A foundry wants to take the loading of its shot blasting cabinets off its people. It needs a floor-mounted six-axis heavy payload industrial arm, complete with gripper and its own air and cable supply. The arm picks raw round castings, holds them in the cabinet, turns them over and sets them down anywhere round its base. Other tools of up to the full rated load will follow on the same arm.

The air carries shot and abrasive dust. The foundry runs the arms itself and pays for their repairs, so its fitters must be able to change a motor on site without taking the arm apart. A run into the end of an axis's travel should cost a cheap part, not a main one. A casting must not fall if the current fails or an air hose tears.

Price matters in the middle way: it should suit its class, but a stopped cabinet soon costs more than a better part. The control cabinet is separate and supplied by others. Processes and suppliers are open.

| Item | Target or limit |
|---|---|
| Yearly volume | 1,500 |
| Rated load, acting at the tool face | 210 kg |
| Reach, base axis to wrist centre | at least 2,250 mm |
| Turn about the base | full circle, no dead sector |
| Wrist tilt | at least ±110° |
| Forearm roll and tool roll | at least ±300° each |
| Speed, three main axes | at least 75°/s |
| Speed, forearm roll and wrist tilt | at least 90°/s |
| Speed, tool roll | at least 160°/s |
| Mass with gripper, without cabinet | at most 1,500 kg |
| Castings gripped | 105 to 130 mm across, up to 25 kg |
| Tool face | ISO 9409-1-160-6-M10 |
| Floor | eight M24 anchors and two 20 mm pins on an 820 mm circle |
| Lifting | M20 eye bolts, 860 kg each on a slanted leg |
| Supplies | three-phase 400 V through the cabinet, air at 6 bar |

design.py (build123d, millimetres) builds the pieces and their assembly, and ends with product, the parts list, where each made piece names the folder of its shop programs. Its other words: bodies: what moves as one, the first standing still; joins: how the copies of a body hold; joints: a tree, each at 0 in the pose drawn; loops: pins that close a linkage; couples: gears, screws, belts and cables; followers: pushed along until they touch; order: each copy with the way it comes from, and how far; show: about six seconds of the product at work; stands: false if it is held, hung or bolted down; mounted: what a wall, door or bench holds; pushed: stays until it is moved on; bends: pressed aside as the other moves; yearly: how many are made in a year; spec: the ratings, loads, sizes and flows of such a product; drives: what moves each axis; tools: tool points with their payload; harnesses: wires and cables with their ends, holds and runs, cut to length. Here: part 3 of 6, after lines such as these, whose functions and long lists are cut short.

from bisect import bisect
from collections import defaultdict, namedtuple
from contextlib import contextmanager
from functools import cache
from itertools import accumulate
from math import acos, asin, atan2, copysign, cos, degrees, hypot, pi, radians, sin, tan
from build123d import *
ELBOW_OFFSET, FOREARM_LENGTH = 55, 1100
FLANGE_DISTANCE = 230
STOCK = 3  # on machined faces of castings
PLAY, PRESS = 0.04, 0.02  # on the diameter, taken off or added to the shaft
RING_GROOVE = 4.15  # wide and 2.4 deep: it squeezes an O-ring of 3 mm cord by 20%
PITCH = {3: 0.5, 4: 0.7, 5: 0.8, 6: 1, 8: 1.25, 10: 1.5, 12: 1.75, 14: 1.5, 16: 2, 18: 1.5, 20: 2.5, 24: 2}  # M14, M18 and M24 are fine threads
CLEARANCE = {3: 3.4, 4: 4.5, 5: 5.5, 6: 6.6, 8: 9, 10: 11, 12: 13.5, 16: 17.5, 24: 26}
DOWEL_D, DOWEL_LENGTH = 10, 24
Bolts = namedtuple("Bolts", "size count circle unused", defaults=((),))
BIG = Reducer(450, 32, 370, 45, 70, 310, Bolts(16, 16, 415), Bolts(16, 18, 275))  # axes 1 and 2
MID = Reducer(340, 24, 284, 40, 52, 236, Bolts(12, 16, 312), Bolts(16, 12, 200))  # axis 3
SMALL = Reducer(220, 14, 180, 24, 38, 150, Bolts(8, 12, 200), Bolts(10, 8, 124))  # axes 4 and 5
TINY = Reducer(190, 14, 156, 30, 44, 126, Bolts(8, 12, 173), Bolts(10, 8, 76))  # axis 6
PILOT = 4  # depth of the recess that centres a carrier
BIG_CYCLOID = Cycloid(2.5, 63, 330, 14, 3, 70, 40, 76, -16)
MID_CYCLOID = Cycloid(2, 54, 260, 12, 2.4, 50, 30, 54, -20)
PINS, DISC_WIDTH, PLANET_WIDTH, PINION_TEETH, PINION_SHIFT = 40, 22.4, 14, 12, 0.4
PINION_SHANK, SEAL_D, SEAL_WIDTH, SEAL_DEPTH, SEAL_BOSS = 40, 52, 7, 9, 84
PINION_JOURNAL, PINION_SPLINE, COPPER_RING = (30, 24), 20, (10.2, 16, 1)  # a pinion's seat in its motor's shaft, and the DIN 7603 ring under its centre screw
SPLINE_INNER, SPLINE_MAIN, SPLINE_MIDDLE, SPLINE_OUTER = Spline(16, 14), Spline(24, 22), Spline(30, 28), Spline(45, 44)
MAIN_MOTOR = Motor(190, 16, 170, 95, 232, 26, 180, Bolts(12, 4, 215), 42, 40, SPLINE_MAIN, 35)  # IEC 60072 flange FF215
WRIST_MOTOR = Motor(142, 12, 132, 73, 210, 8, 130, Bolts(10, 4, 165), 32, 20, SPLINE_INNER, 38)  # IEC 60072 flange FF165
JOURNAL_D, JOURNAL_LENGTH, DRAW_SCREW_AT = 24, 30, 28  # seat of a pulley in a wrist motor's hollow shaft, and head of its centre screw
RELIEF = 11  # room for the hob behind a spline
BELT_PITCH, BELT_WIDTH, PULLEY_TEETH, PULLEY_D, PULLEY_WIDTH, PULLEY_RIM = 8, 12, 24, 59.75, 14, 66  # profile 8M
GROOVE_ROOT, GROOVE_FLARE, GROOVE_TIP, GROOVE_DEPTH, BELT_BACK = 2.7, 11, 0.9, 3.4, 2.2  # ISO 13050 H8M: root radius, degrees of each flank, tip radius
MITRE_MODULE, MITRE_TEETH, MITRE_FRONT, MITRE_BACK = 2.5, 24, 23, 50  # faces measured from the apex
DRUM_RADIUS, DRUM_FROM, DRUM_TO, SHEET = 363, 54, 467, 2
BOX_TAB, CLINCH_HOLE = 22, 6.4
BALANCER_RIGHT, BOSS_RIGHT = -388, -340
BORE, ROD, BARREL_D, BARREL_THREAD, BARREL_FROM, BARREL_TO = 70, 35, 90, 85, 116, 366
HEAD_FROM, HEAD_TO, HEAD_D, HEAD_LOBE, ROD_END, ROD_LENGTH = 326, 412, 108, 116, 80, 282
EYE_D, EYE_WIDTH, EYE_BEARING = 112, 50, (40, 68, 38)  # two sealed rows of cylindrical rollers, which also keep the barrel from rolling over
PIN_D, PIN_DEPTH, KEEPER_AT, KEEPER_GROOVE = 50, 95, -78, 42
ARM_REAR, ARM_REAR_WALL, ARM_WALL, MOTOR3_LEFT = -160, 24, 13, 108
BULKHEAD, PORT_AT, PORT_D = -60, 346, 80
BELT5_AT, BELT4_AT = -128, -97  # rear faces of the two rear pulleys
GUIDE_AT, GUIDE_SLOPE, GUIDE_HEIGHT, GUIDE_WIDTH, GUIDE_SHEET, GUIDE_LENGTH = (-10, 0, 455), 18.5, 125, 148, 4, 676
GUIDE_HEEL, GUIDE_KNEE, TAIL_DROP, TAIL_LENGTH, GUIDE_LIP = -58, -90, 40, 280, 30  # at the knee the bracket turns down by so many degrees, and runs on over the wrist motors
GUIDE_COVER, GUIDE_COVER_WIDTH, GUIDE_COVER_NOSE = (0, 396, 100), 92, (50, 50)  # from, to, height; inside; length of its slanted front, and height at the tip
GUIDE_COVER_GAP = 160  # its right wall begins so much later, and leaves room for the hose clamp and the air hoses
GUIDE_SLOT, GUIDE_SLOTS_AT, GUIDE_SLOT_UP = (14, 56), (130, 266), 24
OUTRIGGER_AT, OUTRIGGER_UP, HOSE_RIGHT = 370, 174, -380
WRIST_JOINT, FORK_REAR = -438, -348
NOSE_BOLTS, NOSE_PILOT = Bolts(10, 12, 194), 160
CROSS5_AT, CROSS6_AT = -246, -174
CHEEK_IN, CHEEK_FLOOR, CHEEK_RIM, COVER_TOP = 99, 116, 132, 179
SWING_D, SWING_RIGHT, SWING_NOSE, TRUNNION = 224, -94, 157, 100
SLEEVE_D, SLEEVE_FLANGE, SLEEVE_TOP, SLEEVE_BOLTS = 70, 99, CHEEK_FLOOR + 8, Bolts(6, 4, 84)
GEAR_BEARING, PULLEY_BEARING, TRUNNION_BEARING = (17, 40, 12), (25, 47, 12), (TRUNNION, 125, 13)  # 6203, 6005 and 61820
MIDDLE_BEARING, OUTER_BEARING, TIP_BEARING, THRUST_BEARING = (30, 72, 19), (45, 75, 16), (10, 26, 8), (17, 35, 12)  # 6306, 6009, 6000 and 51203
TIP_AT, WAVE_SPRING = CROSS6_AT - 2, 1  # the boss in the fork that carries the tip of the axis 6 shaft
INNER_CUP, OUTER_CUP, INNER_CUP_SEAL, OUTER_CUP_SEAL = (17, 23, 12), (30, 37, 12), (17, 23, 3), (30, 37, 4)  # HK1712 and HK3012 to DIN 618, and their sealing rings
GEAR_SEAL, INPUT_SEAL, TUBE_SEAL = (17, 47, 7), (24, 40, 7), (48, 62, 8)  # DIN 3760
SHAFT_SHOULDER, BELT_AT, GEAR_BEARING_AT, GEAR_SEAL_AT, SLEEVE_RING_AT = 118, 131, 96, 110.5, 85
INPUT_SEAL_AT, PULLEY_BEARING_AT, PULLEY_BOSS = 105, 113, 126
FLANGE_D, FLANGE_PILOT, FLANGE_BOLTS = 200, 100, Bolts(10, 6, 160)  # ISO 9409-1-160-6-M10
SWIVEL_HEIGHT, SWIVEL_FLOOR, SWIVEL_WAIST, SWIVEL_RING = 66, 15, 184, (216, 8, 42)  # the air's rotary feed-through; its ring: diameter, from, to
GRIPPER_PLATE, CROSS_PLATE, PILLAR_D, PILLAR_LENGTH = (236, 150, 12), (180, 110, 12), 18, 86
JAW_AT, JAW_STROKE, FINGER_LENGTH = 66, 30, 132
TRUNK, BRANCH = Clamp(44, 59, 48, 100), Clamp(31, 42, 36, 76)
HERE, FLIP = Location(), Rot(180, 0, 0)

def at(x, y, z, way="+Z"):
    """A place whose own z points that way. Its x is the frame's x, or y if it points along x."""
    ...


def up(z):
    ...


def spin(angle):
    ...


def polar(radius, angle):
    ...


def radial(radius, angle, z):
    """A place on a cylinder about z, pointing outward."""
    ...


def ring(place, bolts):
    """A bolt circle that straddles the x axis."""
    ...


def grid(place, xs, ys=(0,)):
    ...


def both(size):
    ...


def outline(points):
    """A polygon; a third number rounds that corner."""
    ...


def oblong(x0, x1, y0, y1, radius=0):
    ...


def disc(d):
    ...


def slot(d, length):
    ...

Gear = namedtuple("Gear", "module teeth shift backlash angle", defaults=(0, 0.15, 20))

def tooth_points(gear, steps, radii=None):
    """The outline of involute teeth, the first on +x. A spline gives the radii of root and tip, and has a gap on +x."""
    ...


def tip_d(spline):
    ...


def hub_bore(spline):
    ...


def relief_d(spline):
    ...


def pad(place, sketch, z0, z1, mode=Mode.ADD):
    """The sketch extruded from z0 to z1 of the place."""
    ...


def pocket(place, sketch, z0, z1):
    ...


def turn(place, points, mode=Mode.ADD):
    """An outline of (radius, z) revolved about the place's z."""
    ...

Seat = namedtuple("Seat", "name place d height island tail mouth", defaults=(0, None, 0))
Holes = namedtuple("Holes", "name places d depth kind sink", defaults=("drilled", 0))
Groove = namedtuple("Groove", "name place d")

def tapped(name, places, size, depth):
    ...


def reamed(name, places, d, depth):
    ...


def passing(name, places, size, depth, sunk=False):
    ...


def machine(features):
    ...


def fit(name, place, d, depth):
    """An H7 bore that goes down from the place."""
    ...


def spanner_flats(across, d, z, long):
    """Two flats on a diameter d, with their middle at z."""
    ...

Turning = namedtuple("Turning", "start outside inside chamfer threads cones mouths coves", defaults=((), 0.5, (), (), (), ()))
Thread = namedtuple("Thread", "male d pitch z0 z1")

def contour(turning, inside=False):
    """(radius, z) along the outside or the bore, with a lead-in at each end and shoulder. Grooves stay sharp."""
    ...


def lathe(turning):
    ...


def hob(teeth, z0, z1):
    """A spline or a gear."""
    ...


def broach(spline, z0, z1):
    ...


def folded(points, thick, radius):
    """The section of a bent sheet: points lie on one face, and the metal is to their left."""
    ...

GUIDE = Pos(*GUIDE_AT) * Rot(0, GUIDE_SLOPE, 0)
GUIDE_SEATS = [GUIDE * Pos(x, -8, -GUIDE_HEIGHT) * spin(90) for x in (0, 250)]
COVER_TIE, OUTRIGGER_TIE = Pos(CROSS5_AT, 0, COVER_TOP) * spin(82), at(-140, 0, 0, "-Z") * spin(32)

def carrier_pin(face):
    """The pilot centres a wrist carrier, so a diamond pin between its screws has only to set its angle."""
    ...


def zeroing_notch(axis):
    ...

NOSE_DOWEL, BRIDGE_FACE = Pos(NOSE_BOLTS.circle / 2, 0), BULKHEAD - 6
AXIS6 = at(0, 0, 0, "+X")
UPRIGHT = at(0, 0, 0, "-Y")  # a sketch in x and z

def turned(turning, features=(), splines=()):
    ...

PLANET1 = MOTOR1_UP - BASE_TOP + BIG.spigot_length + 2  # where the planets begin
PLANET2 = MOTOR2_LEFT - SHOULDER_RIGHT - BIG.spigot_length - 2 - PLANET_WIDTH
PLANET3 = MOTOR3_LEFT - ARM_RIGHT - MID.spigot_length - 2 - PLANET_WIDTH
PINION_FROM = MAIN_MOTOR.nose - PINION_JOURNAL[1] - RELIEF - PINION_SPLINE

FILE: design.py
def pinion(cycloid, planet, run_out, sunk=0):
    """Its turning, its holes, and its spline and teeth. The journal centres it in the motor's shaft, and the centre screw draws its shoulder tight with 20 kN:
    the teeth run true within 0.04, and the spline takes only torque. A cone leads the track into the seal, whose lip runs 5 or more behind it."""
    gear, nose, spline = Gear(cycloid.module, PINION_TEETH, PINION_SHIFT), MAIN_MOTOR.nose, MAIN_MOTOR.spline
    z0, z1, tip = planet - 2, planet + PLANET_WIDTH + 2, gear.module * (gear.teeth + 2 + 2 * gear.shift)
    (journal, long), splined = PINION_JOURNAL, PINION_FROM + PINION_SPLINE
    steps = [(tip_d(spline), splined), (relief_d(spline), nose - long), (journal - PLAY / 2, nose), (PINION_SHANK, z0 - run_out), (tip - 4.5 * gear.module - 0.35, z0), (tip, z1)]
    holes = [passing("centre screw", [up(z1 - sunk), up(PINION_FROM) * FLIP], 10, (z1 - sunk - PINION_FROM) // 2 + 3)]
    if sunk:
        holes.append(Holes("head of the centre screw", [up(z1)], COPPER_RING[1] + 0.5, sunk, "flat"))
    return Turning(PINION_FROM, steps, cones=[(nose - long, journal - 1), (z0 - run_out, PINION_SHANK - 3)]), holes, [(spline, PINION_FROM, splined), (gear, z0, z1)]


PINIONS = {1: pinion(BIG_CYCLOID, PLANET1, 22, PLANET1 - PLANET3), 2: pinion(BIG_CYCLOID, PLANET2, 20), 3: pinion(MID_CYCLOID, PLANET3, 14)}


def make_pinion_1():
    return turned(*PINIONS[1])


def make_pinion_2():
    return turned(*PINIONS[2])


def make_pinion_3():
    return turned(*PINIONS[3])


# ================================================================ Balancer; z runs from the pivot toward the crank
# Two accumulators of 0.75 l hold nitrogen at 60 bar; the oil stands at 66 bar with the link arm upright. The stroke of 209 drives 0.6 l into them:
# 118 bar and 34 kN at rest, 150 bar and 43 kN in a fast move. That gives axis 2 up to 6100 N m.
# The pivot's eye is turned on the cap's stud until the accumulators hang right, and a nut locks it.
# Each thread is drawn against its shoulder with about 50 kN, more than the pull: the M24 with 250 N m, the M85 with 850. For that, rod and barrel
# have flats, piston and cap have holes for a pin spanner, and head and eyes go in the vice. Brass-tipped screws lock piston and eyes.
CAP_FLOOR, CAP_NECK, CAP_COVE = 18, 21, 4  # the stud's neck lies outside the nut's preload, and runs out into the floor in a cove
CAP_FACE = BARREL_FROM - CAP_FLOOR
CAP = Turning(ROD_END - 28, [(24, CAP_FACE - CAP_COVE), (CAP_NECK + 2 * CAP_COVE, CAP_FACE), (100, BARREL_FROM + 27)],
              [(0, BARREL_FROM - 1), (24, BARREL_FROM), (BARREL_THREAD + 1, BARREL_FROM + 6), (BARREL_THREAD, BARREL_FROM + 27)],
              1, [Thread(True, 24, 2, ROD_END - 28, CAP_FACE - 5), Thread(False, BARREL_THREAD, 2, BARREL_FROM + 27, BARREL_FROM + 6)], coves=[(CAP_FACE, CAP_NECK, CAP_COVE)])
VENT = at(-30, 0, CAP_FACE, "-Z")
CAP_HOLES = [tapped("breather", [VENT], 5, 14), Holes("air way", [VENT], 4.2, CAP_FLOOR + 2), Holes("pin spanner", ring(at(0, 0, CAP_FACE, "-Z"), Bolts(8, 4, 80)), 8, 6)]
BARREL = Turning(BARREL_FROM, [(BARREL_THREAD, BARREL_FROM + 27), (BARREL_THREAD - 3, BARREL_FROM + 33), (BARREL_D, HEAD_FROM - 6), (BARREL_THREAD - 3, HEAD_FROM), (BARREL_THREAD, HEAD_FROM + 23),
                               (80 - 2.5 * PLAY, BARREL_TO - 8), (75.2, BARREL_TO - 8 + RING_GROOVE), (80 - 2.5 * PLAY, BARREL_TO)], [(BORE, BARREL_TO)],
                 1, [Thread(True, BARREL_THREAD, 2, BARREL_FROM, BARREL_FROM + 27), Thread(True, BARREL_THREAD, 2, HEAD_FROM + 23, HEAD_FROM)])
BARREL_FLATS = spanner_flats(85, BARREL_D, BARREL_FROM + 60, 30)
# From the oil outward the rod passes a guide band, a U-cup and a wiper; the piston has a U-cup and a guide band. No metal slides on metal.
BAND, BAND_WIDTH, LAND, GLAND_D = 2.5, 9.7, ROD + 0.4, ROD + 8  # grooves to ISO 10766 and ISO 5597
ROD_BAND_AT, ROD_SEAL_AT, WIPER_AT, PISTON_BAND_AT, PISTON_SEAL_AT = HEAD_TO - 29.5, HEAD_TO - 17, HEAD_TO - 7, -27, -13
ROD_SEAL_GROOVE, WIPER_GROOVE, PISTON_SEAL_GROOVE = 6.3, 4, 8
HEAD = Turning(HEAD_FROM, [(HEAD_D, HEAD_TO)], [(BARREL_THREAD, HEAD_FROM + 22), (BARREL_THREAD + 1, HEAD_FROM + 28), (80, BARREL_TO), (66, BARREL_TO + 14),
                                                (LAND, ROD_BAND_AT), (ROD + 2 * BAND, ROD_BAND_AT + BAND_WIDTH), (LAND, ROD_SEAL_AT), (GLAND_D, ROD_SEAL_AT + ROD_SEAL_GROOVE),
                                                (LAND, WIPER_AT), (GLAND_D, WIPER_AT + WIPER_GROOVE), (ROD + 4, HEAD_TO)], 1, [Thread(False, BARREL_THREAD, 2, HEAD_FROM, HEAD_FROM + 22)],
               mouths=[(HEAD_FROM + 28, 82.4)])  # for the barrel's O-ring, to ISO 3601-2
LOBE_D, SPOT_FACE, SPOT_DEPTH = 56, 34, 2
BONDED_SEAL = {14: (14.7, 22, 1.5), 18: (18.7, 26, 1.5)}  # each lies on a milled spot face, to DIN 3852-1
ACCUMULATORS = [at(-HEAD_LOBE, 0, HEAD_TO), at(-HEAD_LOBE, 0, HEAD_FROM, "-Z")]
# The oil room is evacuated, filled, pumped up and let down through a self-closing coupling; a gauge on the oil way shows the charge.
# If it is overfilled, a disc bursts at 180 to 200 bar: under the accumulators' 210, and at 58 kN in the rod at most.
BURST_BAR = 190
OIL_WAY = at(SPOT_DEPTH - HEAD_LOBE - LOBE_D / 2, 0, BARREL_TO + 7, "-X")
FILL_PORT, BURST_PORT = (at(-HEAD_LOBE, 0, (HEAD_FROM + HEAD_TO) / 2, side) * up(LOBE_D / 2 - SPOT_DEPTH) for side in ("+Y", "-Y"))
OIL_PORTS = {"Oil gauge": (OIL_WAY, 18), "Filling coupling": (FILL_PORT, 14), "Bursting disc plug": (BURST_PORT, 14)}
PORT_STUD = 12
HEAD_PORTS = [feature for name, (place, size) in OIL_PORTS.items()
              for feature in (Seat("spot face", place, SPOT_FACE, SPOT_DEPTH + 1), tapped(f"{name} M{size}x{PITCH[size]}", [place], size, PORT_STUD + 1))]
HEAD_HOLES = [Holes("oil way", [OIL_WAY], 11, HEAD_LOBE - SPOT_DEPTH), Holes("oil way", ACCUMULATORS[:1], 10, HEAD_TO - HEAD_FROM),
              Holes("cross way", [FILL_PORT], 6, LOBE_D - PORT_STUD), tapped("accumulators M18x1.5", ACCUMULATORS, 18, 18)]
PISTON_AT = -ROD_END - ROD_LENGTH  # from the crank pin
ROD_NECK_D, ROD_NECK_AT = 33, -ROD_END - 13  # it stays outside the wiper
PISTON_ROD = Turning(PISTON_AT - 28, [(24, PISTON_AT - 5), (21, PISTON_AT), (ROD - 2 * PLAY, ROD_NECK_AT), (ROD_NECK_D, -ROD_END), (21, 5 - ROD_END), (24, 28 - ROD_END)], (), 1,
                     [Thread(True, 24, 2, PISTON_AT - 28, PISTON_AT - 5), Thread(True, 24, 2, 28 - ROD_END, 5 - ROD_END)], [(ROD_NECK_AT, ROD_NECK_D)])
ROD_FLATS = spanner_flats(27, ROD_NECK_D, ROD_NECK_AT + 10.5, 20)
LOCKING_SCREW = (6, 10)
PISTON_LOCK, EYE_LOCK = radial(12, 0, PISTON_BAND_AT + BAND_WIDTH / 2), at(ROD_END - 16, 0, 12)  # where their tips bear on the studs
PISTON_HOLES = [Holes("pin spanner", ring(at(0, 0, -30, "-Z"), Bolts(8, 2, 46)), 8, 10), tapped("locking screw", [PISTON_LOCK * up(BORE / 2 - BAND - 12)], LOCKING_SCREW[0], 23)]
PISTON = Turning(-30, [(BORE - 0.5, PISTON_BAND_AT), (BORE - 2 * BAND, PISTON_BAND_AT + BAND_WIDTH), (BORE - 0.5, PISTON_SEAL_AT), (BORE - 10, PISTON_SEAL_AT + PISTON_SEAL_GROOVE), (BORE - 0.5, 0)],
                 [(24, -5), (21 + 4.8, 0)], 1, [Thread(False, 24, 2, -5, -30)])
PIN_SHOULDER = BOSS_RIGHT - BALANCER_RIGHT - EYE_BEARING[2] / 2
# 43 kN press the mouth of a pin's seat with 64 MPa, under the 70 MPa of its fit (H7/t6).
BALANCER_PIN = Turning(-PIN_DEPTH, [(PIN_D + 3 * PRESS, KEEPER_AT - 5.2), (KEEPER_GROOVE, KEEPER_AT + 5.2), (PIN_D + 3 * PRESS, PIN_SHOULDER),
                                    (EYE_BEARING[0] - PRESS, PIN_SHOULDER + EYE_BEARING[2] - 0.5)], chamfer=1)
BALANCER_PIN_HOLES = [tapped("cap screw", [up(BALANCER_PIN.outside[-1][1])], 12, 28)]
PIN_CAP = Turning(0, [(48, 6)], [(CLEARANCE[12], 6)])


def make_balancer_cap():
    return turned(CAP, CAP_HOLES)


def make_balancer_barrel():
    return turned(BARREL, BARREL_FLATS)


@cache
def balancer_head_casting():
    middle, half = (HEAD_FROM + HEAD_TO) / 2, (HEAD_TO - HEAD_FROM) / 2 + STOCK
    with BuildSketch() as sketch:
        Circle(HEAD_D / 2 + 1)
        add([oblong(-HEAD_LOBE, 0, -15, 15), Pos(-HEAD_LOBE, 0) * oblong(*both(LOBE_D), *both(LOBE_D))])
        fillet([v for v in sketch.vertices() if abs(v.Y) > 1 and v.X > -HEAD_D / 2], 14)
        fillet([v for v in sketch.vertices() if v.X < LOBE_D / 2 + 1 - HEAD_LOBE], 6)
    with BuildPart() as part:
        extrude(up(middle) * sketch.face(), half, both=True, taper=1.5)
    return part.part


def make_balancer_head():
    with BuildPart() as part:
        add(balancer_head_casting())
        turn(HERE, [(200, HEAD_TO), (200, HEAD_FROM), *contour(HEAD, inside=True)], Mode.INTERSECT)
        machine(HEAD_PORTS + HEAD_HOLES)
    return part.part


def make_piston_rod():
    return turned(PISTON_ROD, ROD_FLATS)


def make_piston():
    return turned(PISTON, PISTON_HOLES)


@cache
def balancer_eye_casting():
    with BuildSketch() as sketch:
        Circle(EYE_D / 2)
        add(oblong(0, ROD_END + STOCK, -22, 22))
        fillet([v for v in sketch.vertices() if 0 < v.X < EYE_D / 2], 30)
    with BuildPart() as part:
        extrude(sketch.face(), EYE_WIDTH / 2, both=True, taper=2)
        fillet([e for face in part.faces().filter_by(Axis.Z) for e in face.edges()], 2)
    return part.part


EYE_FEATURES = [fit("bearing", up(EYE_WIDTH / 2), EYE_BEARING[1] - PRESS, (EYE_WIDTH + EYE_BEARING[2]) / 2), Seat("shoulder", up(-EYE_WIDTH / 2 - 0.5), 61, 8),
                Groove("circlip", up(EYE_BEARING[2] / 2), EYE_BEARING[1]), tapped("locking screw", [EYE_LOCK * up(EYE_WIDTH / 2 - 12)], LOCKING_SCREW[0], 16),
                Seat("shank face", at(ROD_END, 0, 0, "+X"), 66, STOCK + 1), tapped("shank M24x2", [at(ROD_END, 0, 0, "+X")], 24, 31)]


def make_balancer_eye():
    with BuildPart() as part:
        add(balancer_eye_casting())
        machine(EYE_FEATURES)
    return part.part


def make_balancer_pin():
    return turned(BALANCER_PIN, BALANCER_PIN_HOLES)


def make_pin_cap():
    return turned(PIN_CAP)


# ================================================================ Wrist drive; the long shafts' z is the distance from the elbow
PULLEY_LENGTH = 24  # of the two pulleys on the tubes, with their hubs
APEX5, APEX6 = FOREARM_LENGTH + CROSS5_AT, FOREARM_LENGTH + CROSS6_AT
OUTER_END = FOREARM_LENGTH + FORK_REAR + 4


def tube_end(spline, face, groove, clip):
    """The rear end of a tube up to its pulley's shoulder: spline with a DIN 471 groove, and relief."""
    return [(tip_d(spline), face - clip), (groove, face), (tip_d(spline), face + PULLEY_LENGTH - RELIEF), (relief_d(spline), face + PULLEY_LENGTH)]


GROOVES = {16: 15.2, 17: 16.2, 30: 28.6, 45: 42.5}  # DIN 471
OUTER_CUP_AT, INNER_CUP_AT = BELT4_AT, BELT5_AT - 1  # a sealing ring behind each cup keeps the wrist's oil between the tubes
OUTER_SHAFT = (Turning(BELT4_AT - 5, [*tube_end(SPLINE_OUTER, BELT4_AT, GROOVES[45], 2), (OUTER_BEARING[0] + PRESS / 2, BULKHEAD + OUTER_BEARING[2]), (50, OUTER_END - 58),
                                      (TUBE_SEAL[0], OUTER_END - 18 - RELIEF), (relief_d(SPLINE_OUTER), OUTER_END - 18), (tip_d(SPLINE_OUTER), OUTER_END)],
                       [(OUTER_CUP[1], OUTER_CUP_AT + OUTER_CUP[2]), (34, OUTER_END)], cones=[(OUTER_END - 18 - RELIEF, TUBE_SEAL[0] - 3)]), (),
               [(SPLINE_OUTER, BELT4_AT - 5, BELT4_AT + PULLEY_LENGTH - RELIEF), (SPLINE_OUTER, OUTER_END - 18, OUTER_END)])
# Both mitre gears thrust rearward, with 540 N at peak torque; the 6306 passes that to a circlip in the fork.
MIDDLE_END = APEX5 - MITRE_FRONT

MIDDLE_SHAFT = (Turning(BELT5_AT - 5, [*tube_end(SPLINE_MIDDLE, BELT5_AT, GROOVES[30], 1.6), (OUTER_CUP[0], BELT4_AT + 16), (32, APEX5 - MITRE_BACK - MIDDLE_BEARING[2]),
                                       (MIDDLE_BEARING[0] + PRESS / 2, APEX5 - MITRE_BACK), (relief_d(SPLINE_MIDDLE), APEX5 - MITRE_BACK + RELIEF), (tip_d(SPLINE_MIDDLE), MIDDLE_END)],
                        [(INNER_CUP[1], INNER_CUP_AT + INNER_CUP[2]), (22, MIDDLE_END - INNER_CUP[2]), (INNER_CUP[1], MIDDLE_END)]), (),
                [(SPLINE_MIDDLE, BELT5_AT - 5, BELT5_AT + PULLEY_LENGTH - RELIEF), (SPLINE_MIDDLE, APEX5 - MITRE_BACK + RELIEF, MIDDLE_END)])
# The inner shaft is longer than the lathe: a tube with two ends, pressed in and pinned
# The front end carries its mitre gear between a needle cup and a ball bearing in the fork, where a wave spring holds it back on its thrust bearing.
# Peak torque moves the gear 0.05 aside, bows the tube 0.14 and bends the shaft with 85 MPa. It whirls at 4400 rpm, and runs at 3100 at most.
STUB = 16  # length of a stub's spline
STUB_FROM = WRIST_MOTOR.nose - JOURNAL_LENGTH - RELIEF - STUB  # in a wrist motor, from its flange
INNER_FROM, INNER_TO = ARM_REAR + STUB_FROM + 2, APEX6 - MITRE_FRONT  # the rear end floats in the motor's spline
INNER_TUBE, END_LENGTH, END_SPIGOT_D, END_SPIGOT, CROSS_PIN = 18, 92, 14, 24, (5, 20)
END_PRESS = 0.035  # it holds 45 N m in the widest H7 bore, against a peak of 27.5; a pin bears on the whole wall, with 190 MPa if it took the peak alone
END_SEATS, END_PIN = [up(INNER_FROM), up(INNER_TO) * FLIP], at(0, 0, END_LENGTH + END_SPIGOT / 2, "+X")
TIP_SHOULDER, THRUST_COLLAR = INNER_TO - FOREARM_LENGTH - TIP_AT, INNER_TO - MIDDLE_END - THRUST_BEARING[2]


def stub(start):
    return [(tip_d(SPLINE_INNER), start + STUB), (relief_d(SPLINE_INNER), start + STUB + RELIEF)]


def shaft_end(start=0, tip=(), collar=()):
    return (Turning(start, [*tip, *stub(0), *collar, (INNER_CUP[0], END_LENGTH), (END_SPIGOT_D + END_PRESS, END_LENGTH + END_SPIGOT)]),
            [reamed("cross pin", [END_PIN * up(END_SPIGOT_D / 2 + PRESS)], CROSS_PIN[0], END_SPIGOT_D + 2)], [(SPLINE_INNER, 0, STUB)])


SHAFT_END = shaft_end()
MITRE_SHAFT = shaft_end(TIP_SHOULDER - TIP_BEARING[2], [(TIP_BEARING[0] + PRESS / 2, TIP_SHOULDER), (relief_d(SPLINE_INNER), 0)], [(25, THRUST_COLLAR)])
TUBE_FROM, TUBE_TO = INNER_FROM + END_LENGTH, INNER_TO - END_LENGTH
INNER_SHAFT = Turning(TUBE_FROM, [(INNER_TUBE, TUBE_TO)], [(13, TUBE_TO)], chamfer=0)
INNER_HOLES = [reamed("ends", [seat * up(END_LENGTH) * FLIP for seat in END_SEATS], END_SPIGOT_D, END_SPIGOT + 3),
               reamed("cross pins", [seat * END_PIN * up(INNER_TUBE / 2) for seat in END_SEATS], CROSS_PIN[0], INNER_TUBE + 2)]
CLIP_AT, GEAR_CLIP_AT, GEAR_SEAT = BELT_AT + PULLEY_WIDTH + 2, GEAR_BEARING_AT + GEAR_BEARING[2], GEAR_BEARING[0] + PRESS / 2
GEAR_SHAFT = (Turning(MITRE_FRONT, [*stub(MITRE_FRONT), (GEAR_SEAT, MITRE_BACK + GEAR_BEARING[2]), (22, GEAR_BEARING_AT), (GEAR_SEAT, GEAR_CLIP_AT), (GROOVES[17], GEAR_CLIP_AT + 1.1),
                                    (GEAR_SEAT, SHAFT_SHOULDER), (relief_d(SPLINE_INNER), SHAFT_SHOULDER + RELIEF),
                                    (tip_d(SPLINE_INNER), CLIP_AT), (GROOVES[16], CLIP_AT + 1.1), (tip_d(SPLINE_INNER), CLIP_AT + 4)]), (),
              [(SPLINE_INNER, MITRE_FRONT, MITRE_FRONT + STUB), (SPLINE_INNER, SHAFT_SHOULDER + RELIEF, CLIP_AT + 4)])


def make_outer_shaft():
    return turned(*OUTER_SHAFT)


def make_middle_shaft():
    return turned(*MIDDLE_SHAFT)


def make_inner_shaft():
    return turned(INNER_SHAFT, INNER_HOLES)


def make_shaft_end():
    return turned(*SHAFT_END)


def make_mitre_shaft():
    return turned(*MITRE_SHAFT)


def make_gear_shaft():
    return turned(*GEAR_SHAFT)


# Throughout the wrist a bearing's inner ring is pressed on (k5), and its outer ring slides into an H7 bore.
SLEEVE = Turning(MITRE_BACK + 1, [(SLEEVE_D - PLAY, SLEEVE_RING_AT), (SLEEVE_D - 4.8, SLEEVE_RING_AT + RING_GROOVE), (SLEEVE_D - PLAY, CHEEK_FLOOR), (SLEEVE_FLANGE, SLEEVE_TOP)],
                 [(GEAR_BEARING[1], MITRE_BACK + GEAR_BEARING[2]), (35, GEAR_BEARING_AT - 0.1), (GEAR_BEARING[1], GEAR_SEAL_AT), (GEAR_SEAL[1], SLEEVE_TOP)])
SLEEVE_HOLES = [passing("flange screws", ring(up(SLEEVE_TOP), SLEEVE_BOLTS), 6, 9, sunk=True)]


def make_cartridge_sleeve():
    return turned(SLEEVE, SLEEVE_HOLES)


# A pulley: its turning, the z of its rim and of its open side, and its spline, which is a stub if it has no bore
Pulley = namedtuple("Pulley", "turning rim open spline holes", defaults=((),))


def stub_pulley(start, necks, face, holes=()):
    cone = start + STUB + RELIEF, round(necks[0][0]) - 2
    return Pulley(Turning(start, [*stub(start), *necks, (PULLEY_RIM, face), (PULLEY_D, face + PULLEY_WIDTH)], cones=[cone]), face, face + PULLEY_WIDTH, SPLINE_INNER, holes)


def motor_pulley(belt_at):
    """Its journal slides into the motor's shaft, and a centre screw clamps its shoulder, so the spline takes only torque.
    The belt's 900 N at peak bend the journal with 33 MPa."""
    face = belt_at - ARM_REAR
    holes = [Holes("head of the centre screw", [up(face + PULLEY_WIDTH)], 11, face + PULLEY_WIDTH - DRAW_SCREW_AT, "flat"),
             passing("centre screw", [up(STUB_FROM) * FLIP], 6, DRAW_SCREW_AT - STUB_FROM + 4)]
    return stub_pulley(STUB_FROM, [(JOURNAL_D - PLAY / 2, WRIST_MOTOR.nose), (WRIST_MOTOR.shaft, face - 2)], face, holes)


def tube_pulley(spline):
    steps = [(PULLEY_D, PULLEY_WIDTH), (PULLEY_RIM, PULLEY_WIDTH + 2), (spline.d + 9, PULLEY_LENGTH)]
    return Pulley(Turning(0, steps, [(hub_bore(spline), PULLEY_LENGTH)]), PULLEY_WIDTH, 0, spline)


SMALL_HUB = [(hub_bore(SPLINE_INNER), CLIP_AT)]
PULLEYS = {
    "motor 4": motor_pulley(BELT4_AT), "motor 5": motor_pulley(BELT5_AT), "outer": tube_pulley(SPLINE_OUTER), "middle": tube_pulley(SPLINE_MIDDLE),
    "input": stub_pulley(64, [(INPUT_SEAL[0] + 1.5 * PRESS, PULLEY_BEARING_AT), (PULLEY_BEARING[0] + PRESS / 2, PULLEY_BEARING_AT + PULLEY_BEARING[2]), (30, BELT_AT - 2)], BELT_AT),
    "cross": Pulley(Turning(SHAFT_SHOULDER, [(24, BELT_AT), (PULLEY_D, CLIP_AT - 2), (PULLEY_RIM, CLIP_AT)], SMALL_HUB), CLIP_AT - 2, BELT_AT, SPLINE_INNER),
    "bend": Pulley(Turning(SHAFT_SHOULDER, [(24, BELT_AT - 2), (PULLEY_RIM, BELT_AT), (PULLEY_D, CLIP_AT)], SMALL_HUB), BELT_AT, CLIP_AT, SPLINE_INNER),
}


def groove_side(d):
    """One side of the groove that lies on +x: the centre of its root, both ends of its flank, and the centre and end of its rounded tip."""
    root, along, across = Vector(d / 2 - GROOVE_DEPTH + GROOVE_ROOT, 0), Vector(*polar(1, GROOVE_FLARE)), Vector(*polar(1, GROOVE_FLARE + 90))
    foot, beside = root + across * GROOVE_ROOT, root + across * (GROOVE_ROOT + GROOVE_TIP)
    flank = along * (((d / 2 - GROOVE_TIP) ** 2 - beside.dot(across) ** 2) ** 0.5 - beside.dot(along))
    return [(p.X, p.Y) for p in (root, foot, foot + flank, beside + flank, (beside + flank).normalized() * (d / 2))]


def belt_grooves(d, teeth):
    _, foot, top, _, crest = groove_side(d)
    with BuildSketch() as sketch:
        with BuildLine():
            RadiusArc((d / 2 - GROOVE_DEPTH, 0), foot, GROOVE_ROOT)
            Line(foot, top)
            RadiusArc(top, crest, -GROOVE_TIP)
            Polyline(crest, (d / 2 + 2, crest[1]), (d / 2 + 2, 0))
            mirror(about=Plane.XZ)
        groove = make_face(mode=Mode.PRIVATE)
        with PolarLocations(0, teeth):
            add(groove)
    return sketch.sketch


def toothed(pulley):
    with BuildPart() as part:
        lathe(pulley.turning)
        pocket(HERE, belt_grooves(PULLEY_D, PULLEY_TEETH), pulley.rim, pulley.open)
        if pulley.turning.inside:
            broach(pulley.spline, pulley.turning.start, pulley.turning.outside[-1][1])
        else:
            hob(pulley.spline, pulley.turning.start, pulley.turning.start + STUB)
        if pulley.holes:
            machine(pulley.holes)
    return part.part


def make_motor_pulley_4():
    return toothed(PULLEYS["motor 4"])


def make_motor_pulley_5():
    return toothed(PULLEYS["motor 5"])


def make_outer_pulley():
    return toothed(PULLEYS["outer"])


def make_middle_pulley():
    return toothed(PULLEYS["middle"])


def make_input_pulley():
    return toothed(PULLEYS["input"])


def make_cross_pulley():
    return toothed(PULLEYS["cross"])


def make_bend_pulley():
    return toothed(PULLEYS["bend"])


# ================================================================ Wrist input housing, tool flange, gripper
CARRIER4, WEB = FORK_REAR - SMALL.height - WRIST_JOINT, 13
INPUT_HOUSING = Turning(-8, [(NOSE_PILOT - 2 * PLAY, 0), (SMALL.d, 14), (166, CARRIER4 + PILOT)],
                        [(146, CARRIER4 - WEB), (56, CARRIER4 - TUBE_SEAL[2] - 1), (TUBE_SEAL[1], CARRIER4), (SMALL.carrier, CARRIER4 + PILOT)], 1)
INPUT_HOUSING_HOLES = [passing("wrist screws", ring(up(14), NOSE_BOLTS), 10, 15), passing("carrier screws", ring(up(CARRIER4), SMALL.carrier_bolts), 10, WEB + 1),
                       reamed("dowels", [up(14) * NOSE_DOWEL, carrier_pin(up(CARRIER4) * FLIP) * FLIP], DOWEL_D, 16)]
CARRIER6 = SWING_NOSE + TINY.height - FLANGE_DISTANCE
FLANGE_CAP = (30, 8)  # closes the hand's oil room, against a shoulder in the flange's bore
FLANGE_RECESS, FLANGE_WEB = 8, 11  # the carrier screws' heads lie flush with the floor of the ISO 9409-1 pilot
TOOL_FLANGE = Turning(CARRIER6 - PILOT, [(150, -24), (FLANGE_D, 0)], [(TINY.carrier, CARRIER6), (FLANGE_CAP[0], CARRIER6 + FLANGE_CAP[1]), (24, -FLANGE_RECESS), (FLANGE_PILOT, 0)], 1)
DOWEL = Pos(FLANGE_BOLTS.circle / 2, 0)
TOOL_FLANGE_FEATURES = [*(Seat("head seat", place, 18, 11) for place in ring(up(CARRIER6 + FLANGE_WEB), TINY.carrier_bolts)),
                        passing("carrier screws", ring(up(CARRIER6 + FLANGE_WEB), TINY.carrier_bolts), 10, FLANGE_WEB + 1),
                        tapped("tool screws", ring(HERE, FLANGE_BOLTS), 10, 16), reamed("locating hole", [DOWEL], 10, 12), zeroing_notch("A6")]
# The gripper sits in an open frame: two plates on four pillars. Screws through the pillars draw the frame onto the feed-through.
FRAME = up(SWIVEL_HEIGHT) * spin(90)
FRAME_SCREWS, FRAME_DOWELS = ring(HERE, FLANGE_BOLTS._replace(unused=(1, 4))), grid(HERE, both(116))
GRIPPER_SCREWS = grid(HERE, both(60), both(68))
GRIPPER_PLATE_HOLES = [reamed("dowels", [up(GRIPPER_PLATE[2]) * p for p in FRAME_DOWELS], DOWEL_D, GRIPPER_PLATE[2] + 2),
                       tapped("gripper screws", [up(GRIPPER_PLATE[2]) * p for p in GRIPPER_SCREWS], 8, GRIPPER_PLATE[2] + 3),
                       passing("frame screws", [up(GRIPPER_PLATE[2]) * p for p in FRAME_SCREWS], 10, GRIPPER_PLATE[2] + 1)]
PILLAR = Turning(0, [(PILLAR_D, PILLAR_LENGTH)])
PILLAR_BORE = [passing("frame screw", [up(PILLAR_LENGTH)], 10, PILLAR_LENGTH + 1)]


def make_wrist_input_housing():
    return turned(INPUT_HOUSING, INPUT_HOUSING_HOLES)


def make_tool_flange():
    return turned(TOOL_FLANGE, TOOL_FLANGE_FEATURES)


def gripper_plate_outline():
    long, wide, _ = GRIPPER_PLATE
    return oblong(*both(long), *both(wide), 20)


def make_gripper_plate():
    with BuildPart() as part:
        pad(HERE, gripper_plate_outline(), 0, GRIPPER_PLATE[2])
        machine(GRIPPER_PLATE_HOLES)
    return part.part


def make_pillar():
    return turned(PILLAR, PILLAR_BORE)


def make_cross_plate():
    """Keeps the castings off the jaws' guide; each jaw runs in a notch."""
    long, wide, thick = CROSS_PLATE
    with BuildPart() as part:
        pad(HERE, oblong(*both(long), *both(wide), 10), 0, thick)
        for angle in (0, 180):
            pocket(spin(angle), oblong(JAW_AT - JAW_STROKE - 23, long, *both(36), 3), 0, thick)
        machine([passing("frame screws", [up(thick) * p for p in FRAME_SCREWS], 10, thick)])
    return part.part


FINGER, FINGER_FOOT, FINGER_SCREWS = 10, PILLAR_LENGTH + CROSS_PLATE[2] + 2, [Pos(x, 16) for x in both(22)]
VEE, VEE_FLANK = Pos(28, FINGER_LENGTH - 44), 30  # the V's apex, and the degrees between each flank and the finger's length
GRIP_PAD_AT, GRIP_PAD_HEIGHT, GRIP_PAD_STUD = 36, 5, (5, 8)  # along a flank from the apex
GRIP_PADS = [VEE * spin(side * VEE_FLANK) * at(0, side * GRIP_PAD_AT, FINGER / 2, "-X") for side in (1, -1)]
FINGER_THREADS = tapped("grip pads", GRIP_PADS, GRIP_PAD_STUD[0], GRIP_PAD_STUD[1] + 2)


def finger_blank():
    tip = FINGER_LENGTH
    upper, lower = ((VEE * spin(side * VEE_FLANK) * Pos(0, side * long)).position for side, long in ((1, 46), (-1, 68)))
    with BuildPart() as part:
        pad(HERE, outline([(-25, 2, 3), (25, 2, 6), (VEE.position.X + 32, VEE.position.Y, 24), (30, tip, 6), (upper.X, tip, 2), (upper.X, upper.Y, 3),
                           (VEE.position.X, VEE.position.Y, 6), (lower.X, lower.Y, 6), (-25, lower.Y, 8)]), 0, FINGER)
        with Locations(*FINGER_SCREWS):
            Hole(CLEARANCE[8] / 2)
    return part.part


def make_finger():
    """A claw with a V for raw round castings of 105 to 130 across and up to 25 kg; x is outward from the jaw's middle.
    Open, the pads stand 137 apart; shut, they close on 101, which leaves each jaw 2.4 of travel at 105. The eight pads press with 1850 N in all, and their points bite into the casting's skin:
    at a friction of 0.4 they hold 740 N along the V, three times the weight."""
    with BuildPart() as part:
        add(finger_blank())
        machine([FINGER_THREADS])
    return part.part


# ================================================================ Hose guide
GUIDE_TAIL = Pos(GUIDE_KNEE, 0) * Rot(0, -TAIL_DROP, 0)
GUIDE_TOP_CLAMPS = [Pos(40, -16) * spin(-80), Pos(GUIDE_LENGTH - 44, 8) * spin(-56)]
GUIDE_FOOT_CLAMP = Pos(110, 0, GUIDE_SHEET - GUIDE_HEIGHT) * spin(-90)
GUIDE_FOOT_SCREWS = [p for seat in GUIDE_SEATS for p in grid(GUIDE.inverse() * seat * up(GUIDE_SHEET), both(60))]
GUIDE_COVER_SCREWS = [Pos(x, y) for y, gap in zip(both(GUIDE_COVER_WIDTH + 26), (GUIDE_COVER_GAP, 0)) for x in (GUIDE_COVER[0] + gap + 25, GUIDE_COVER[1] - 25)]


def make_guide_bracket():
    """A channel that tapers to the front. Its tail keeps the hose off the wrist motors."""
    half, foot = GUIDE_WIDTH / 2 + 6, [*GUIDE_FOOT_SCREWS, *grid(GUIDE_FOOT_CLAMP, both(BRANCH.span))]
    top, tip = [(half, 0), (-GUIDE_WIDTH / 2, 0)], (GUIDE_TAIL * Pos(-TAIL_LENGTH - 1, 0, -GUIDE_LIP - 6)).position
    with BuildPart() as part:
        pad(AXIS6, folded([(-53, -GUIDE_HEIGHT), (half, -GUIDE_HEIGHT), *top], GUIDE_SHEET, GUIDE_SHEET), GUIDE_KNEE + 5, GUIDE_LENGTH)
        pad(GUIDE_TAIL * AXIS6, folded([(half, -2 * GUIDE_LIP), *top], GUIDE_SHEET, GUIDE_SHEET), -TAIL_LENGTH, -5)
        pocket(UPRIGHT * Pos(GUIDE_KNEE, 0) * Pos(*polar(15, TAIL_DROP / 2 - 90)), disc(8), *both(200))  # relief between the two bends
        pocket(UPRIGHT, outline([(GUIDE_HEEL, -400), (GUIDE_HEEL, -GUIDE_LIP - 6, 24), (tip.X, tip.Z), (tip.X, -400)]), *both(200))  # the motor cables leave through this throat
        pocket(UPRIGHT, outline([(290, -130), (290, -108, 8), (GUIDE_LENGTH - 60, -GUIDE_LIP, 30), (GUIDE_LENGTH + 1, -GUIDE_LIP), (GUIDE_LENGTH + 1, -130)]), *both(200))
        pocket(HERE, outline([(GUIDE_LENGTH - 54, half), (GUIDE_LENGTH - 54, half - 14), (GUIDE_LENGTH, -20), (GUIDE_LENGTH, half)]), -GUIDE_HEIGHT, 0)  # its front is square to the hanging hose
        for corner in (Pos(GUIDE_LENGTH, -GUIDE_WIDTH / 2) * spin(90), GUIDE_TAIL * Pos(-TAIL_LENGTH, -GUIDE_WIDTH / 2)):
            pocket(corner, oblong(-1, 12, -1, 12) - Pos(12, 12) * disc(24), -GUIDE_SHEET, 0)
        machine([passing("foot", foot, 8, GUIDE_SHEET), Holes("driver access", [up(GUIDE_HEIGHT - GUIDE_SHEET) * p for p in foot], 14, GUIDE_SHEET),
                 passing("clamps", [p for clamp in GUIDE_TOP_CLAMPS for p in grid(clamp, both(TRUNK.span))], 8, GUIDE_SHEET),
                 Holes("clinch nuts", GUIDE_COVER_SCREWS, CLINCH_HOLE, GUIDE_SHEET)])
    return part.part


def make_guide_cover():
    (x0, x1, high), (nose, low) = GUIDE_COVER, GUIDE_COVER_NOSE
    wall, brim = GUIDE_COVER_WIDTH / 2, GUIDE_COVER_WIDTH / 2 + 23
    with BuildPart() as part:
        pad(AXIS6, folded([(-brim, 0), (-wall, 0), (-wall, high), (wall, high), (wall, 0), (brim, 0)], SHEET, SHEET), x0, x1)
        pocket(UPRIGHT, outline([(x1 - nose, high + 5), (x1 - nose, high - 6), (x1, low), (x1 + 5, low), (x1 + 5, high + 5)]), *both(100))
        pocket(HERE, oblong(x0 - 20, x0 + GUIDE_COVER_GAP, -brim - 20, 14 - wall, 8), 0, high + 5)
        for x in GUIDE_SLOTS_AT:
            pocket(UPRIGHT * Pos(x, GUIDE_SLOT_UP), slot(*GUIDE_SLOT), *both(100))
        machine([passing("screws", [up(SHEET) * p for p in GUIDE_COVER_SCREWS], 5, SHEET)])
    return part.part


OUTRIGGER_PLATE = 10
OUTRIGGER_CLAMP = Pos(HOSE_RIGHT, 0, OUTRIGGER_PLATE) * spin(235)
OUTRIGGER_THREADS = tapped("clamp screws and tie post", [*grid(OUTRIGGER_CLAMP, both(BRANCH.span)), up(OUTRIGGER_PLATE) * OUTRIGGER_TIE * FLIP], 8, OUTRIGGER_PLATE + 3)


def make_outrigger():
    """Carries the motor cables across the link arm's plane, in the sector that the link arm never reaches"""
    with BuildPart() as part:
        pad(HERE, outline([(42, -24, 8), (42, 24, 8), (HOSE_RIGHT - 42, 48, 12), (HOSE_RIGHT - 42, -48, 12)]), 0, OUTRIGGER_PLATE)
        machine([passing("foot", grid(up(OUTRIGGER_PLATE), both(50)), 8, OUTRIGGER_PLATE), OUTRIGGER_THREADS])
    return part.part


# ================================================================ Bought units: motors; z is the shaft, and the flange's face is z = 0
def tube(bore, outside, z0, z1, chamfer=0.4):
    return turned(Turning(z0, [(outside, z1)], [(bore, z1)], chamfer))


def motor_levels(motor):
    """Where the rotor's core, the brake and the resolver end, and the body's rear face."""
    rear = motor.cap - motor.length
    return rear + 80, rear + 36, rear + 16, rear


def octagon(motor, grow=0):
    half = motor.body / 2 + grow
    cut = (motor.corner + min(grow, 0)) * 2 ** 0.5 - half
    return outline([(*tuple(Vector(half, y).rotate(Axis.Z, angle))[:2], 8) for angle in range(0, 360, 90) for y in (-cut, cut)])


def stator(motor):
    core, brake, resolver, rear = motor_levels(motor)
    bore, shaft = 0.3 * motor.body + 0.6, motor.shaft / 2 + PLAY / 2
    with BuildPart() as part:
        pad(HERE, oblong(*both(motor.flange), *both(motor.flange), 14), -motor.thick, 0)
        pad(HERE, octagon(motor, -2), rear + 10, -motor.thick)
        pad(HERE, octagon(motor), -motor.thick - 16, -motor.thick)
        pad(HERE, octagon(motor), rear + 10, core - 6)
        turn(HERE, [(0, 0), ((motor.spigot - PLAY) / 2, 0), ((motor.spigot - PLAY) / 2, 3.2), (motor.spigot / 2 - 0.8, 4), (0, 4)])
        turn(HERE, [(0, 4), (shaft, 4), (shaft, -24), (bore, -24), (bore, core), (shaft, core), (shaft, core - 14), (bore + 6, core - 14), (bore + 6, brake),
                    (30, brake), (30, rear + 10), (0, rear + 10)], Mode.SUBTRACT)
        machine([passing("screws", ring(HERE, motor.bolts), motor.bolts.size, motor.thick)])
    return part.part


# In each kind of motor's shaft: the thread of the centre screw, at the spline's floor, and the journal's seat
DRAW_THREAD = {MAIN_MOTOR: Holes("centre screw", [up(PINION_FROM - 1)], 10, 22), WRIST_MOTOR: Holes("centre screw", [up(STUB_FROM - 1)], 6, 17)}
JOURNAL = {MAIN_MOTOR: PINION_JOURNAL, WRIST_MOTOR: (JOURNAL_D, JOURNAL_LENGTH)}


def rotor(motor):
    core, brake, resolver, rear = motor_levels(motor)
    with BuildPart() as part:
        lathe(Turning(resolver - 2, [(20, brake), (motor.shaft, core + 0.1), (0.6 * motor.body, -24.1), (motor.shaft, motor.nose)]))
        broach(motor.spline, DRAW_THREAD[motor].places[0].position.Z, motor.nose)
        machine([fit("journal seat", up(motor.nose), JOURNAL[motor][0], JOURNAL[motor][1] + 1), DRAW_THREAD[motor]])
    return part.part


def brake(motor):
    core, end, _, _ = motor_levels(motor)
    return tube(motor.shaft + 0.4, 0.6 * motor.body + 13.2, end, core - 14)


def resolver(motor):
    _, start, end, _ = motor_levels(motor)
    return tube(20.6, 60, end, start - 2)


def motor_cover(motor, cap):
    rear = motor_levels(motor)[-1]
    with BuildPart() as part:
        pad(HERE, octagon(motor), rear, rear + 10)
        chamfer(part.faces().sort_by(Axis.Z)[0].edges(), 3)
        if cap:
            turn(HERE, [(0, rear), (cap / 2, rear), (cap / 2 - 3, -motor.length, 6), (0, -motor.length)])
        machine([Holes("cover screws", ring(at(0, 0, rear, "-Z"), Bolts(5, 4, 2 * motor.corner - 24)), 9, 2)])
    return part.part


# A rotatable angle socket: its thread, its mouth, and how far it stands from the motor's rear.
AngleSocket = namedtuple("AngleSocket", "thread mouth at")
SIGNAL_SOCKET = AngleSocket(23, at(0, 30, 22, "+Y"), 26)
MOTOR_SOCKET = {MAIN_MOTOR: AngleSocket(40, at(0, 38, 28, "+Y"), 68), WRIST_MOTOR: SIGNAL_SOCKET._replace(at=58)}


def angle_socket(socket):
    radius, (_, reach, height) = socket.thread / 2 + 1, socket.mouth.position
    top = height + radius + 1.5
    with BuildPart() as part:
        pad(HERE, oblong(*both(socket.thread + 3), *both(socket.thread + 3), 3), 0, 4)
        turn(HERE, [(0, 4), (radius, 4), (radius, top, 6), (0, top)])
        pad(socket.mouth, disc(socket.thread), -reach, 0)
    return part.part


def make_main_stator():
    return stator(MAIN_MOTOR)


def make_main_rotor():
    return rotor(MAIN_MOTOR)


def make_main_brake():
    return brake(MAIN_MOTOR)


def make_main_resolver():
    return resolver(MAIN_MOTOR)


def make_main_motor_cover():
    return motor_cover(MAIN_MOTOR, 124)


def make_main_motor_socket():
    return angle_socket(SIGNAL_SOCKET)


def make_main_power_socket():
    return angle_socket(MOTOR_SOCKET[MAIN_MOTOR])


def make_wrist_stator():
    return stator(WRIST_MOTOR)


def make_wrist_rotor():
    return rotor(WRIST_MOTOR)


def make_wrist_brake():
    return brake(WRIST_MOTOR)


def make_wrist_resolver():
    return resolver(WRIST_MOTOR)


def make_wrist_motor_cover():
    return motor_cover(WRIST_MOTOR, 0)


def make_wrist_motor_cap():
    return turned(Turning(-WRIST_MOTOR.length, [(40, WRIST_MOTOR.cap - WRIST_MOTOR.length)], chamfer=1))


def make_wrist_motor_socket():
    return angle_socket(SIGNAL_SOCKET)


# ================================================================ Bought units: reducers; z = 0 is the case's seat, and the carrier looks to +z
CASE_RING_AT, FACE_RING = -10, {BIG: 240, MID: 170, SMALL: 80, TINY: 48}  # O-rings close the oil room at the spigot, and inside the carrier's bolt ring


def case_outside(reducer):
    top = reducer.height - PILOT - 2
    return -reducer.spigot_length, [(reducer.spigot - PLAY, 0), (reducer.d, reducer.flange), (reducer.spigot, top)], top


def finish_case(reducer):
    pocket(up(CASE_RING_AT), disc(reducer.d) - disc(reducer.spigot - 4.6), *both(RING_GROOVE))
    machine([passing("case screws", ring(up(reducer.flange), reducer.case_bolts), reducer.case_bolts.size, reducer.flange)])


def finish_carrier(reducer):
    pocket(up(reducer.height), disc(FACE_RING[reducer] + 3 + RING_GROOVE) - disc(FACE_RING[reducer] + 3 - RING_GROOVE), -2.4, 0)
    machine([carrier_holes(reducer)])


def carrier_holes(reducer):
    return Holes("carrier threads", ring(up(reducer.height), reducer.carrier_bolts), reducer.carrier_bolts.size, {BIG: 30, MID: 24}.get(reducer, 20))


def disc_zone(cycloid):
    return cycloid.disc_from - 0.2, cycloid.disc_from + 2 * DISC_WIDTH + 0.4


def disc_place(cycloid, k):
    return Pos((1 - 2 * k) * cycloid.eccentric, 0, cycloid.disc_from + k * (DISC_WIDTH + 0.2))


def crank_places(cycloid):
    return [Pos(*polar(cycloid.module * (PINION_TEETH + cycloid.planet_teeth) / 2, angle)) for angle in (0, 120, 240)]


def post_places(cycloid):
    return [Pos(*polar(0.3 * cycloid.pin_circle, angle)) for angle in (60, 180, 300)]


def main_bearing(reducer, cycloid):
    return reducer.carrier - PLAY, cycloid.pin_circle + cycloid.pin + 2, {BIG: 24, MID: 14}[reducer]


def cycloid_case(reducer, cycloid):
    (start, outside, top), (z0, z1), seat = case_outside(reducer), disc_zone(cycloid), main_bearing(reducer, cycloid)[1]
    with BuildPart() as part:
        lathe(Turning(start, outside, [(seat, z0), (cycloid.pin_circle, z1), (seat, top)], 0.8))
        with BuildSketch(Plane.XY.offset(z0 + 1)):
            with PolarLocations(cycloid.pin_circle / 2, PINS):
                Circle(cycloid.pin / 2)
        extrude(amount=z1 - z0 - 2)
        finish_case(reducer)
    return part.part


def cycloid_carrier(reducer, cycloid):
    z0, z1 = disc_zone(cycloid)
    with BuildPart() as part:
        lathe(Turning(-reducer.spigot_length, [(reducer.carrier - PLAY, z0)], [(PINION_SHANK + 4, z0)]))
        lathe(Turning(z1, [(reducer.carrier - PLAY, reducer.height)], [(PINION_SHANK + 4, reducer.height)], 0.8))
        for place in post_places(cycloid):
            pad(place, disc(cycloid.post), z0, z1)
        for place in crank_places(cycloid):
            pocket(place, disc(cycloid.journal), -reducer.spigot_length, reducer.height)
        finish_carrier(reducer)
    return part.part


def crankshaft(reducer, cycloid):
    """With its planet and its two eccentrics, whose rollers are drawn as part of them."""
    planet, z = Gear(cycloid.module, cycloid.planet_teeth, -PINION_SHIFT, 0.2), -reducer.spigot_length - 2
    with BuildPart() as part:
        pad(spin(180 + 180 / planet.teeth), outline(tooth_points(planet, 2)), z - PLANET_WIDTH, z)
        pad(HERE, disc(cycloid.journal - PLAY), z, reducer.height - 6)
        for k in (0, 1):
            pad(disc_place(cycloid, k), disc(cycloid.cam - PLAY), 0, DISC_WIDTH)
    return part.part


def cycloid_disc(cycloid, side):
    """39 lobes: the path of a pin's centre, moved in by the pin's radius."""
    radius, throw, count, points = cycloid.pin_circle / 2, side * cycloid.eccentric, 12 * (PINS - 1), []
    for k in range(count):
        angle = 360 * k / count
        centre = Vector(*polar(radius, angle)) - Vector(*polar(throw, PINS * angle))
        outward = (Vector(*polar(radius, angle)) - Vector(*polar(throw * PINS, PINS * angle))).normalized()
        points.append(centre - outward * (cycloid.pin / 2 + 0.25))
    with BuildPart() as part:
        pad(HERE, Face(Wire([Edge.make_three_point_arc(points[k], points[k + 1], points[(k + 2) % count]) for k in range(0, count, 2)])), 0, DISC_WIDTH)
        Hole(PINION_SHANK / 2 + cycloid.eccentric + 2)
        with Locations(*crank_places(cycloid)):
            Hole(cycloid.cam / 2)
        with Locations(*post_places(cycloid)):
            Hole(cycloid.post / 2 + cycloid.eccentric + 1)
    return part.part


def inner_ring(bore, outside, width):
    return tube(bore, round(bore + 0.32 * (outside - bore), 1), 0, width, 0.5)


def outer_ring(bore, outside, width):
    return tube(round(bore + 0.32 * (outside - bore), 1) + PLAY, outside, 0, width, 0.5)


def ball_row(bore, outside, width, play=0):
    """The balls, as one ring that stands into the outer ring's groove."""
    return tube(bore + 1, bore + 0.6 * (outside - bore) + play, width / 4 - play, 3 * width / 4 + play)


def carrier_seal(reducer, cycloid):
    bore, outside, width = main_bearing(reducer, cycloid)
    return tube(bore, outside, disc_zone(cycloid)[1] + width + 1, case_outside(reducer)[2] - 1)


def make_big_case():
    return cycloid_case(BIG, BIG_CYCLOID)


def make_big_carrier():
    return cycloid_carrier(BIG, BIG_CYCLOID)


def make_big_crankshaft():
    return crankshaft(BIG, BIG_CYCLOID)


def make_big_first_disc():
    return cycloid_disc(BIG_CYCLOID, 1)


def make_big_second_disc():
    return cycloid_disc(BIG_CYCLOID, -1)


def make_big_inner_ring():
    return inner_ring(*main_bearing(BIG, BIG_CYCLOID))


def make_big_outer_ring():
    return outer_ring(*main_bearing(BIG, BIG_CYCLOID))


def make_big_lip_seal():
    return carrier_seal(BIG, BIG_CYCLOID)


def make_elbow_case():
    return cycloid_case(MID, MID_CYCLOID)


def make_elbow_carrier():
    return cycloid_carrier(MID, MID_CYCLOID)


def make_elbow_crankshaft():
    return crankshaft(MID, MID_CYCLOID)


def make_elbow_first_disc():
    return cycloid_disc(MID_CYCLOID, 1)


def make_elbow_second_disc():
    return cycloid_disc(MID_CYCLOID, -1)


def make_elbow_inner_ring():
    return inner_ring(*main_bearing(MID, MID_CYCLOID))


def make_elbow_outer_ring():
    return outer_ring(*main_bearing(MID, MID_CYCLOID))


def make_elbow_lip_seal():
    return carrier_seal(MID, MID_CYCLOID)


def make_big_spigot_seal():
    return o_ring(BIG.spigot - 5)


def make_big_face_seal():
    return o_ring(FACE_RING[BIG])


def make_elbow_spigot_seal():
    return o_ring(MID.spigot - 5)


def make_elbow_face_seal():
    return o_ring(FACE_RING[MID])


def make_wrist_spigot_seal():
    return o_ring(SMALL.spigot - 5)


def make_wrist_face_seal():
    return o_ring(FACE_RING[SMALL])


def make_flange_spigot_seal():
    return o_ring(TINY.spigot - 5)


def make_flange_face_seal():
    return o_ring(FACE_RING[TINY])


def input_d(reducer):
    return {SMALL: 60, TINY: 40}[reducer]


def wrist_case(reducer):
    """With its end plate, and the race of its crossed roller bearing, which has its own lip seal."""
    start, outside, top = case_outside(reducer)
    with BuildPart() as part:
        lathe(Turning(start, outside, [(input_d(reducer), start + 5), (reducer.carrier, 12), (reducer.carrier + 16, 26), (reducer.carrier, top)], 0.8))
        finish_case(reducer)
    return part.part


def wrist_carrier(reducer):
    d, bore = reducer.carrier - PLAY, input_d(reducer)
    with BuildPart() as part:
        lathe(Turning(6 - reducer.spigot_length, [(d, 12.05), (d + 16, 25.95), (d, reducer.height)], [(bore, -12), (bore + 14, 8), (bore, reducer.height)], 0.8))
        finish_carrier(reducer)
        if reducer is SMALL:
            machine([reamed("pin", [carrier_pin(up(reducer.height))], DOWEL_D, DOWEL_LENGTH / 2)])
    return part.part


def wrist_input(reducer, spline, z0, z1, bores):
    """The hollow eccentric shaft, splined from z0 to z1."""
    d, top = input_d(reducer) - PLAY, reducer.height - 3
    with BuildPart() as part:
        lathe(Turning(-reducer.spigot_length, [(d, -11.95), (d + 14, 7.95), (d, top)], [(bores[0], z0), (hub_bore(spline), z1), (bores[1], top)]))
        broach(spline, z0, z1)
    return part.part


def make_wrist_case():
    return wrist_case(SMALL)


def make_wrist_carrier():
    return wrist_carrier(SMALL)


def make_eccentric_shaft_4():
    return wrist_input(SMALL, SPLINE_OUTER, -5, 14, (36, 52))

def make_eccentric_shaft_5():
    return wrist_input(SMALL, SPLINE_INNER, -2, 16, (20, INPUT_SEAL[0]))


def make_flange_case():
    return wrist_case(TINY)


def make_flange_carrier():
    return wrist_carrier(TINY)


def make_eccentric_shaft_6():
    return wrist_input(TINY, SPLINE_INNER, -28, -8, (20, 20))
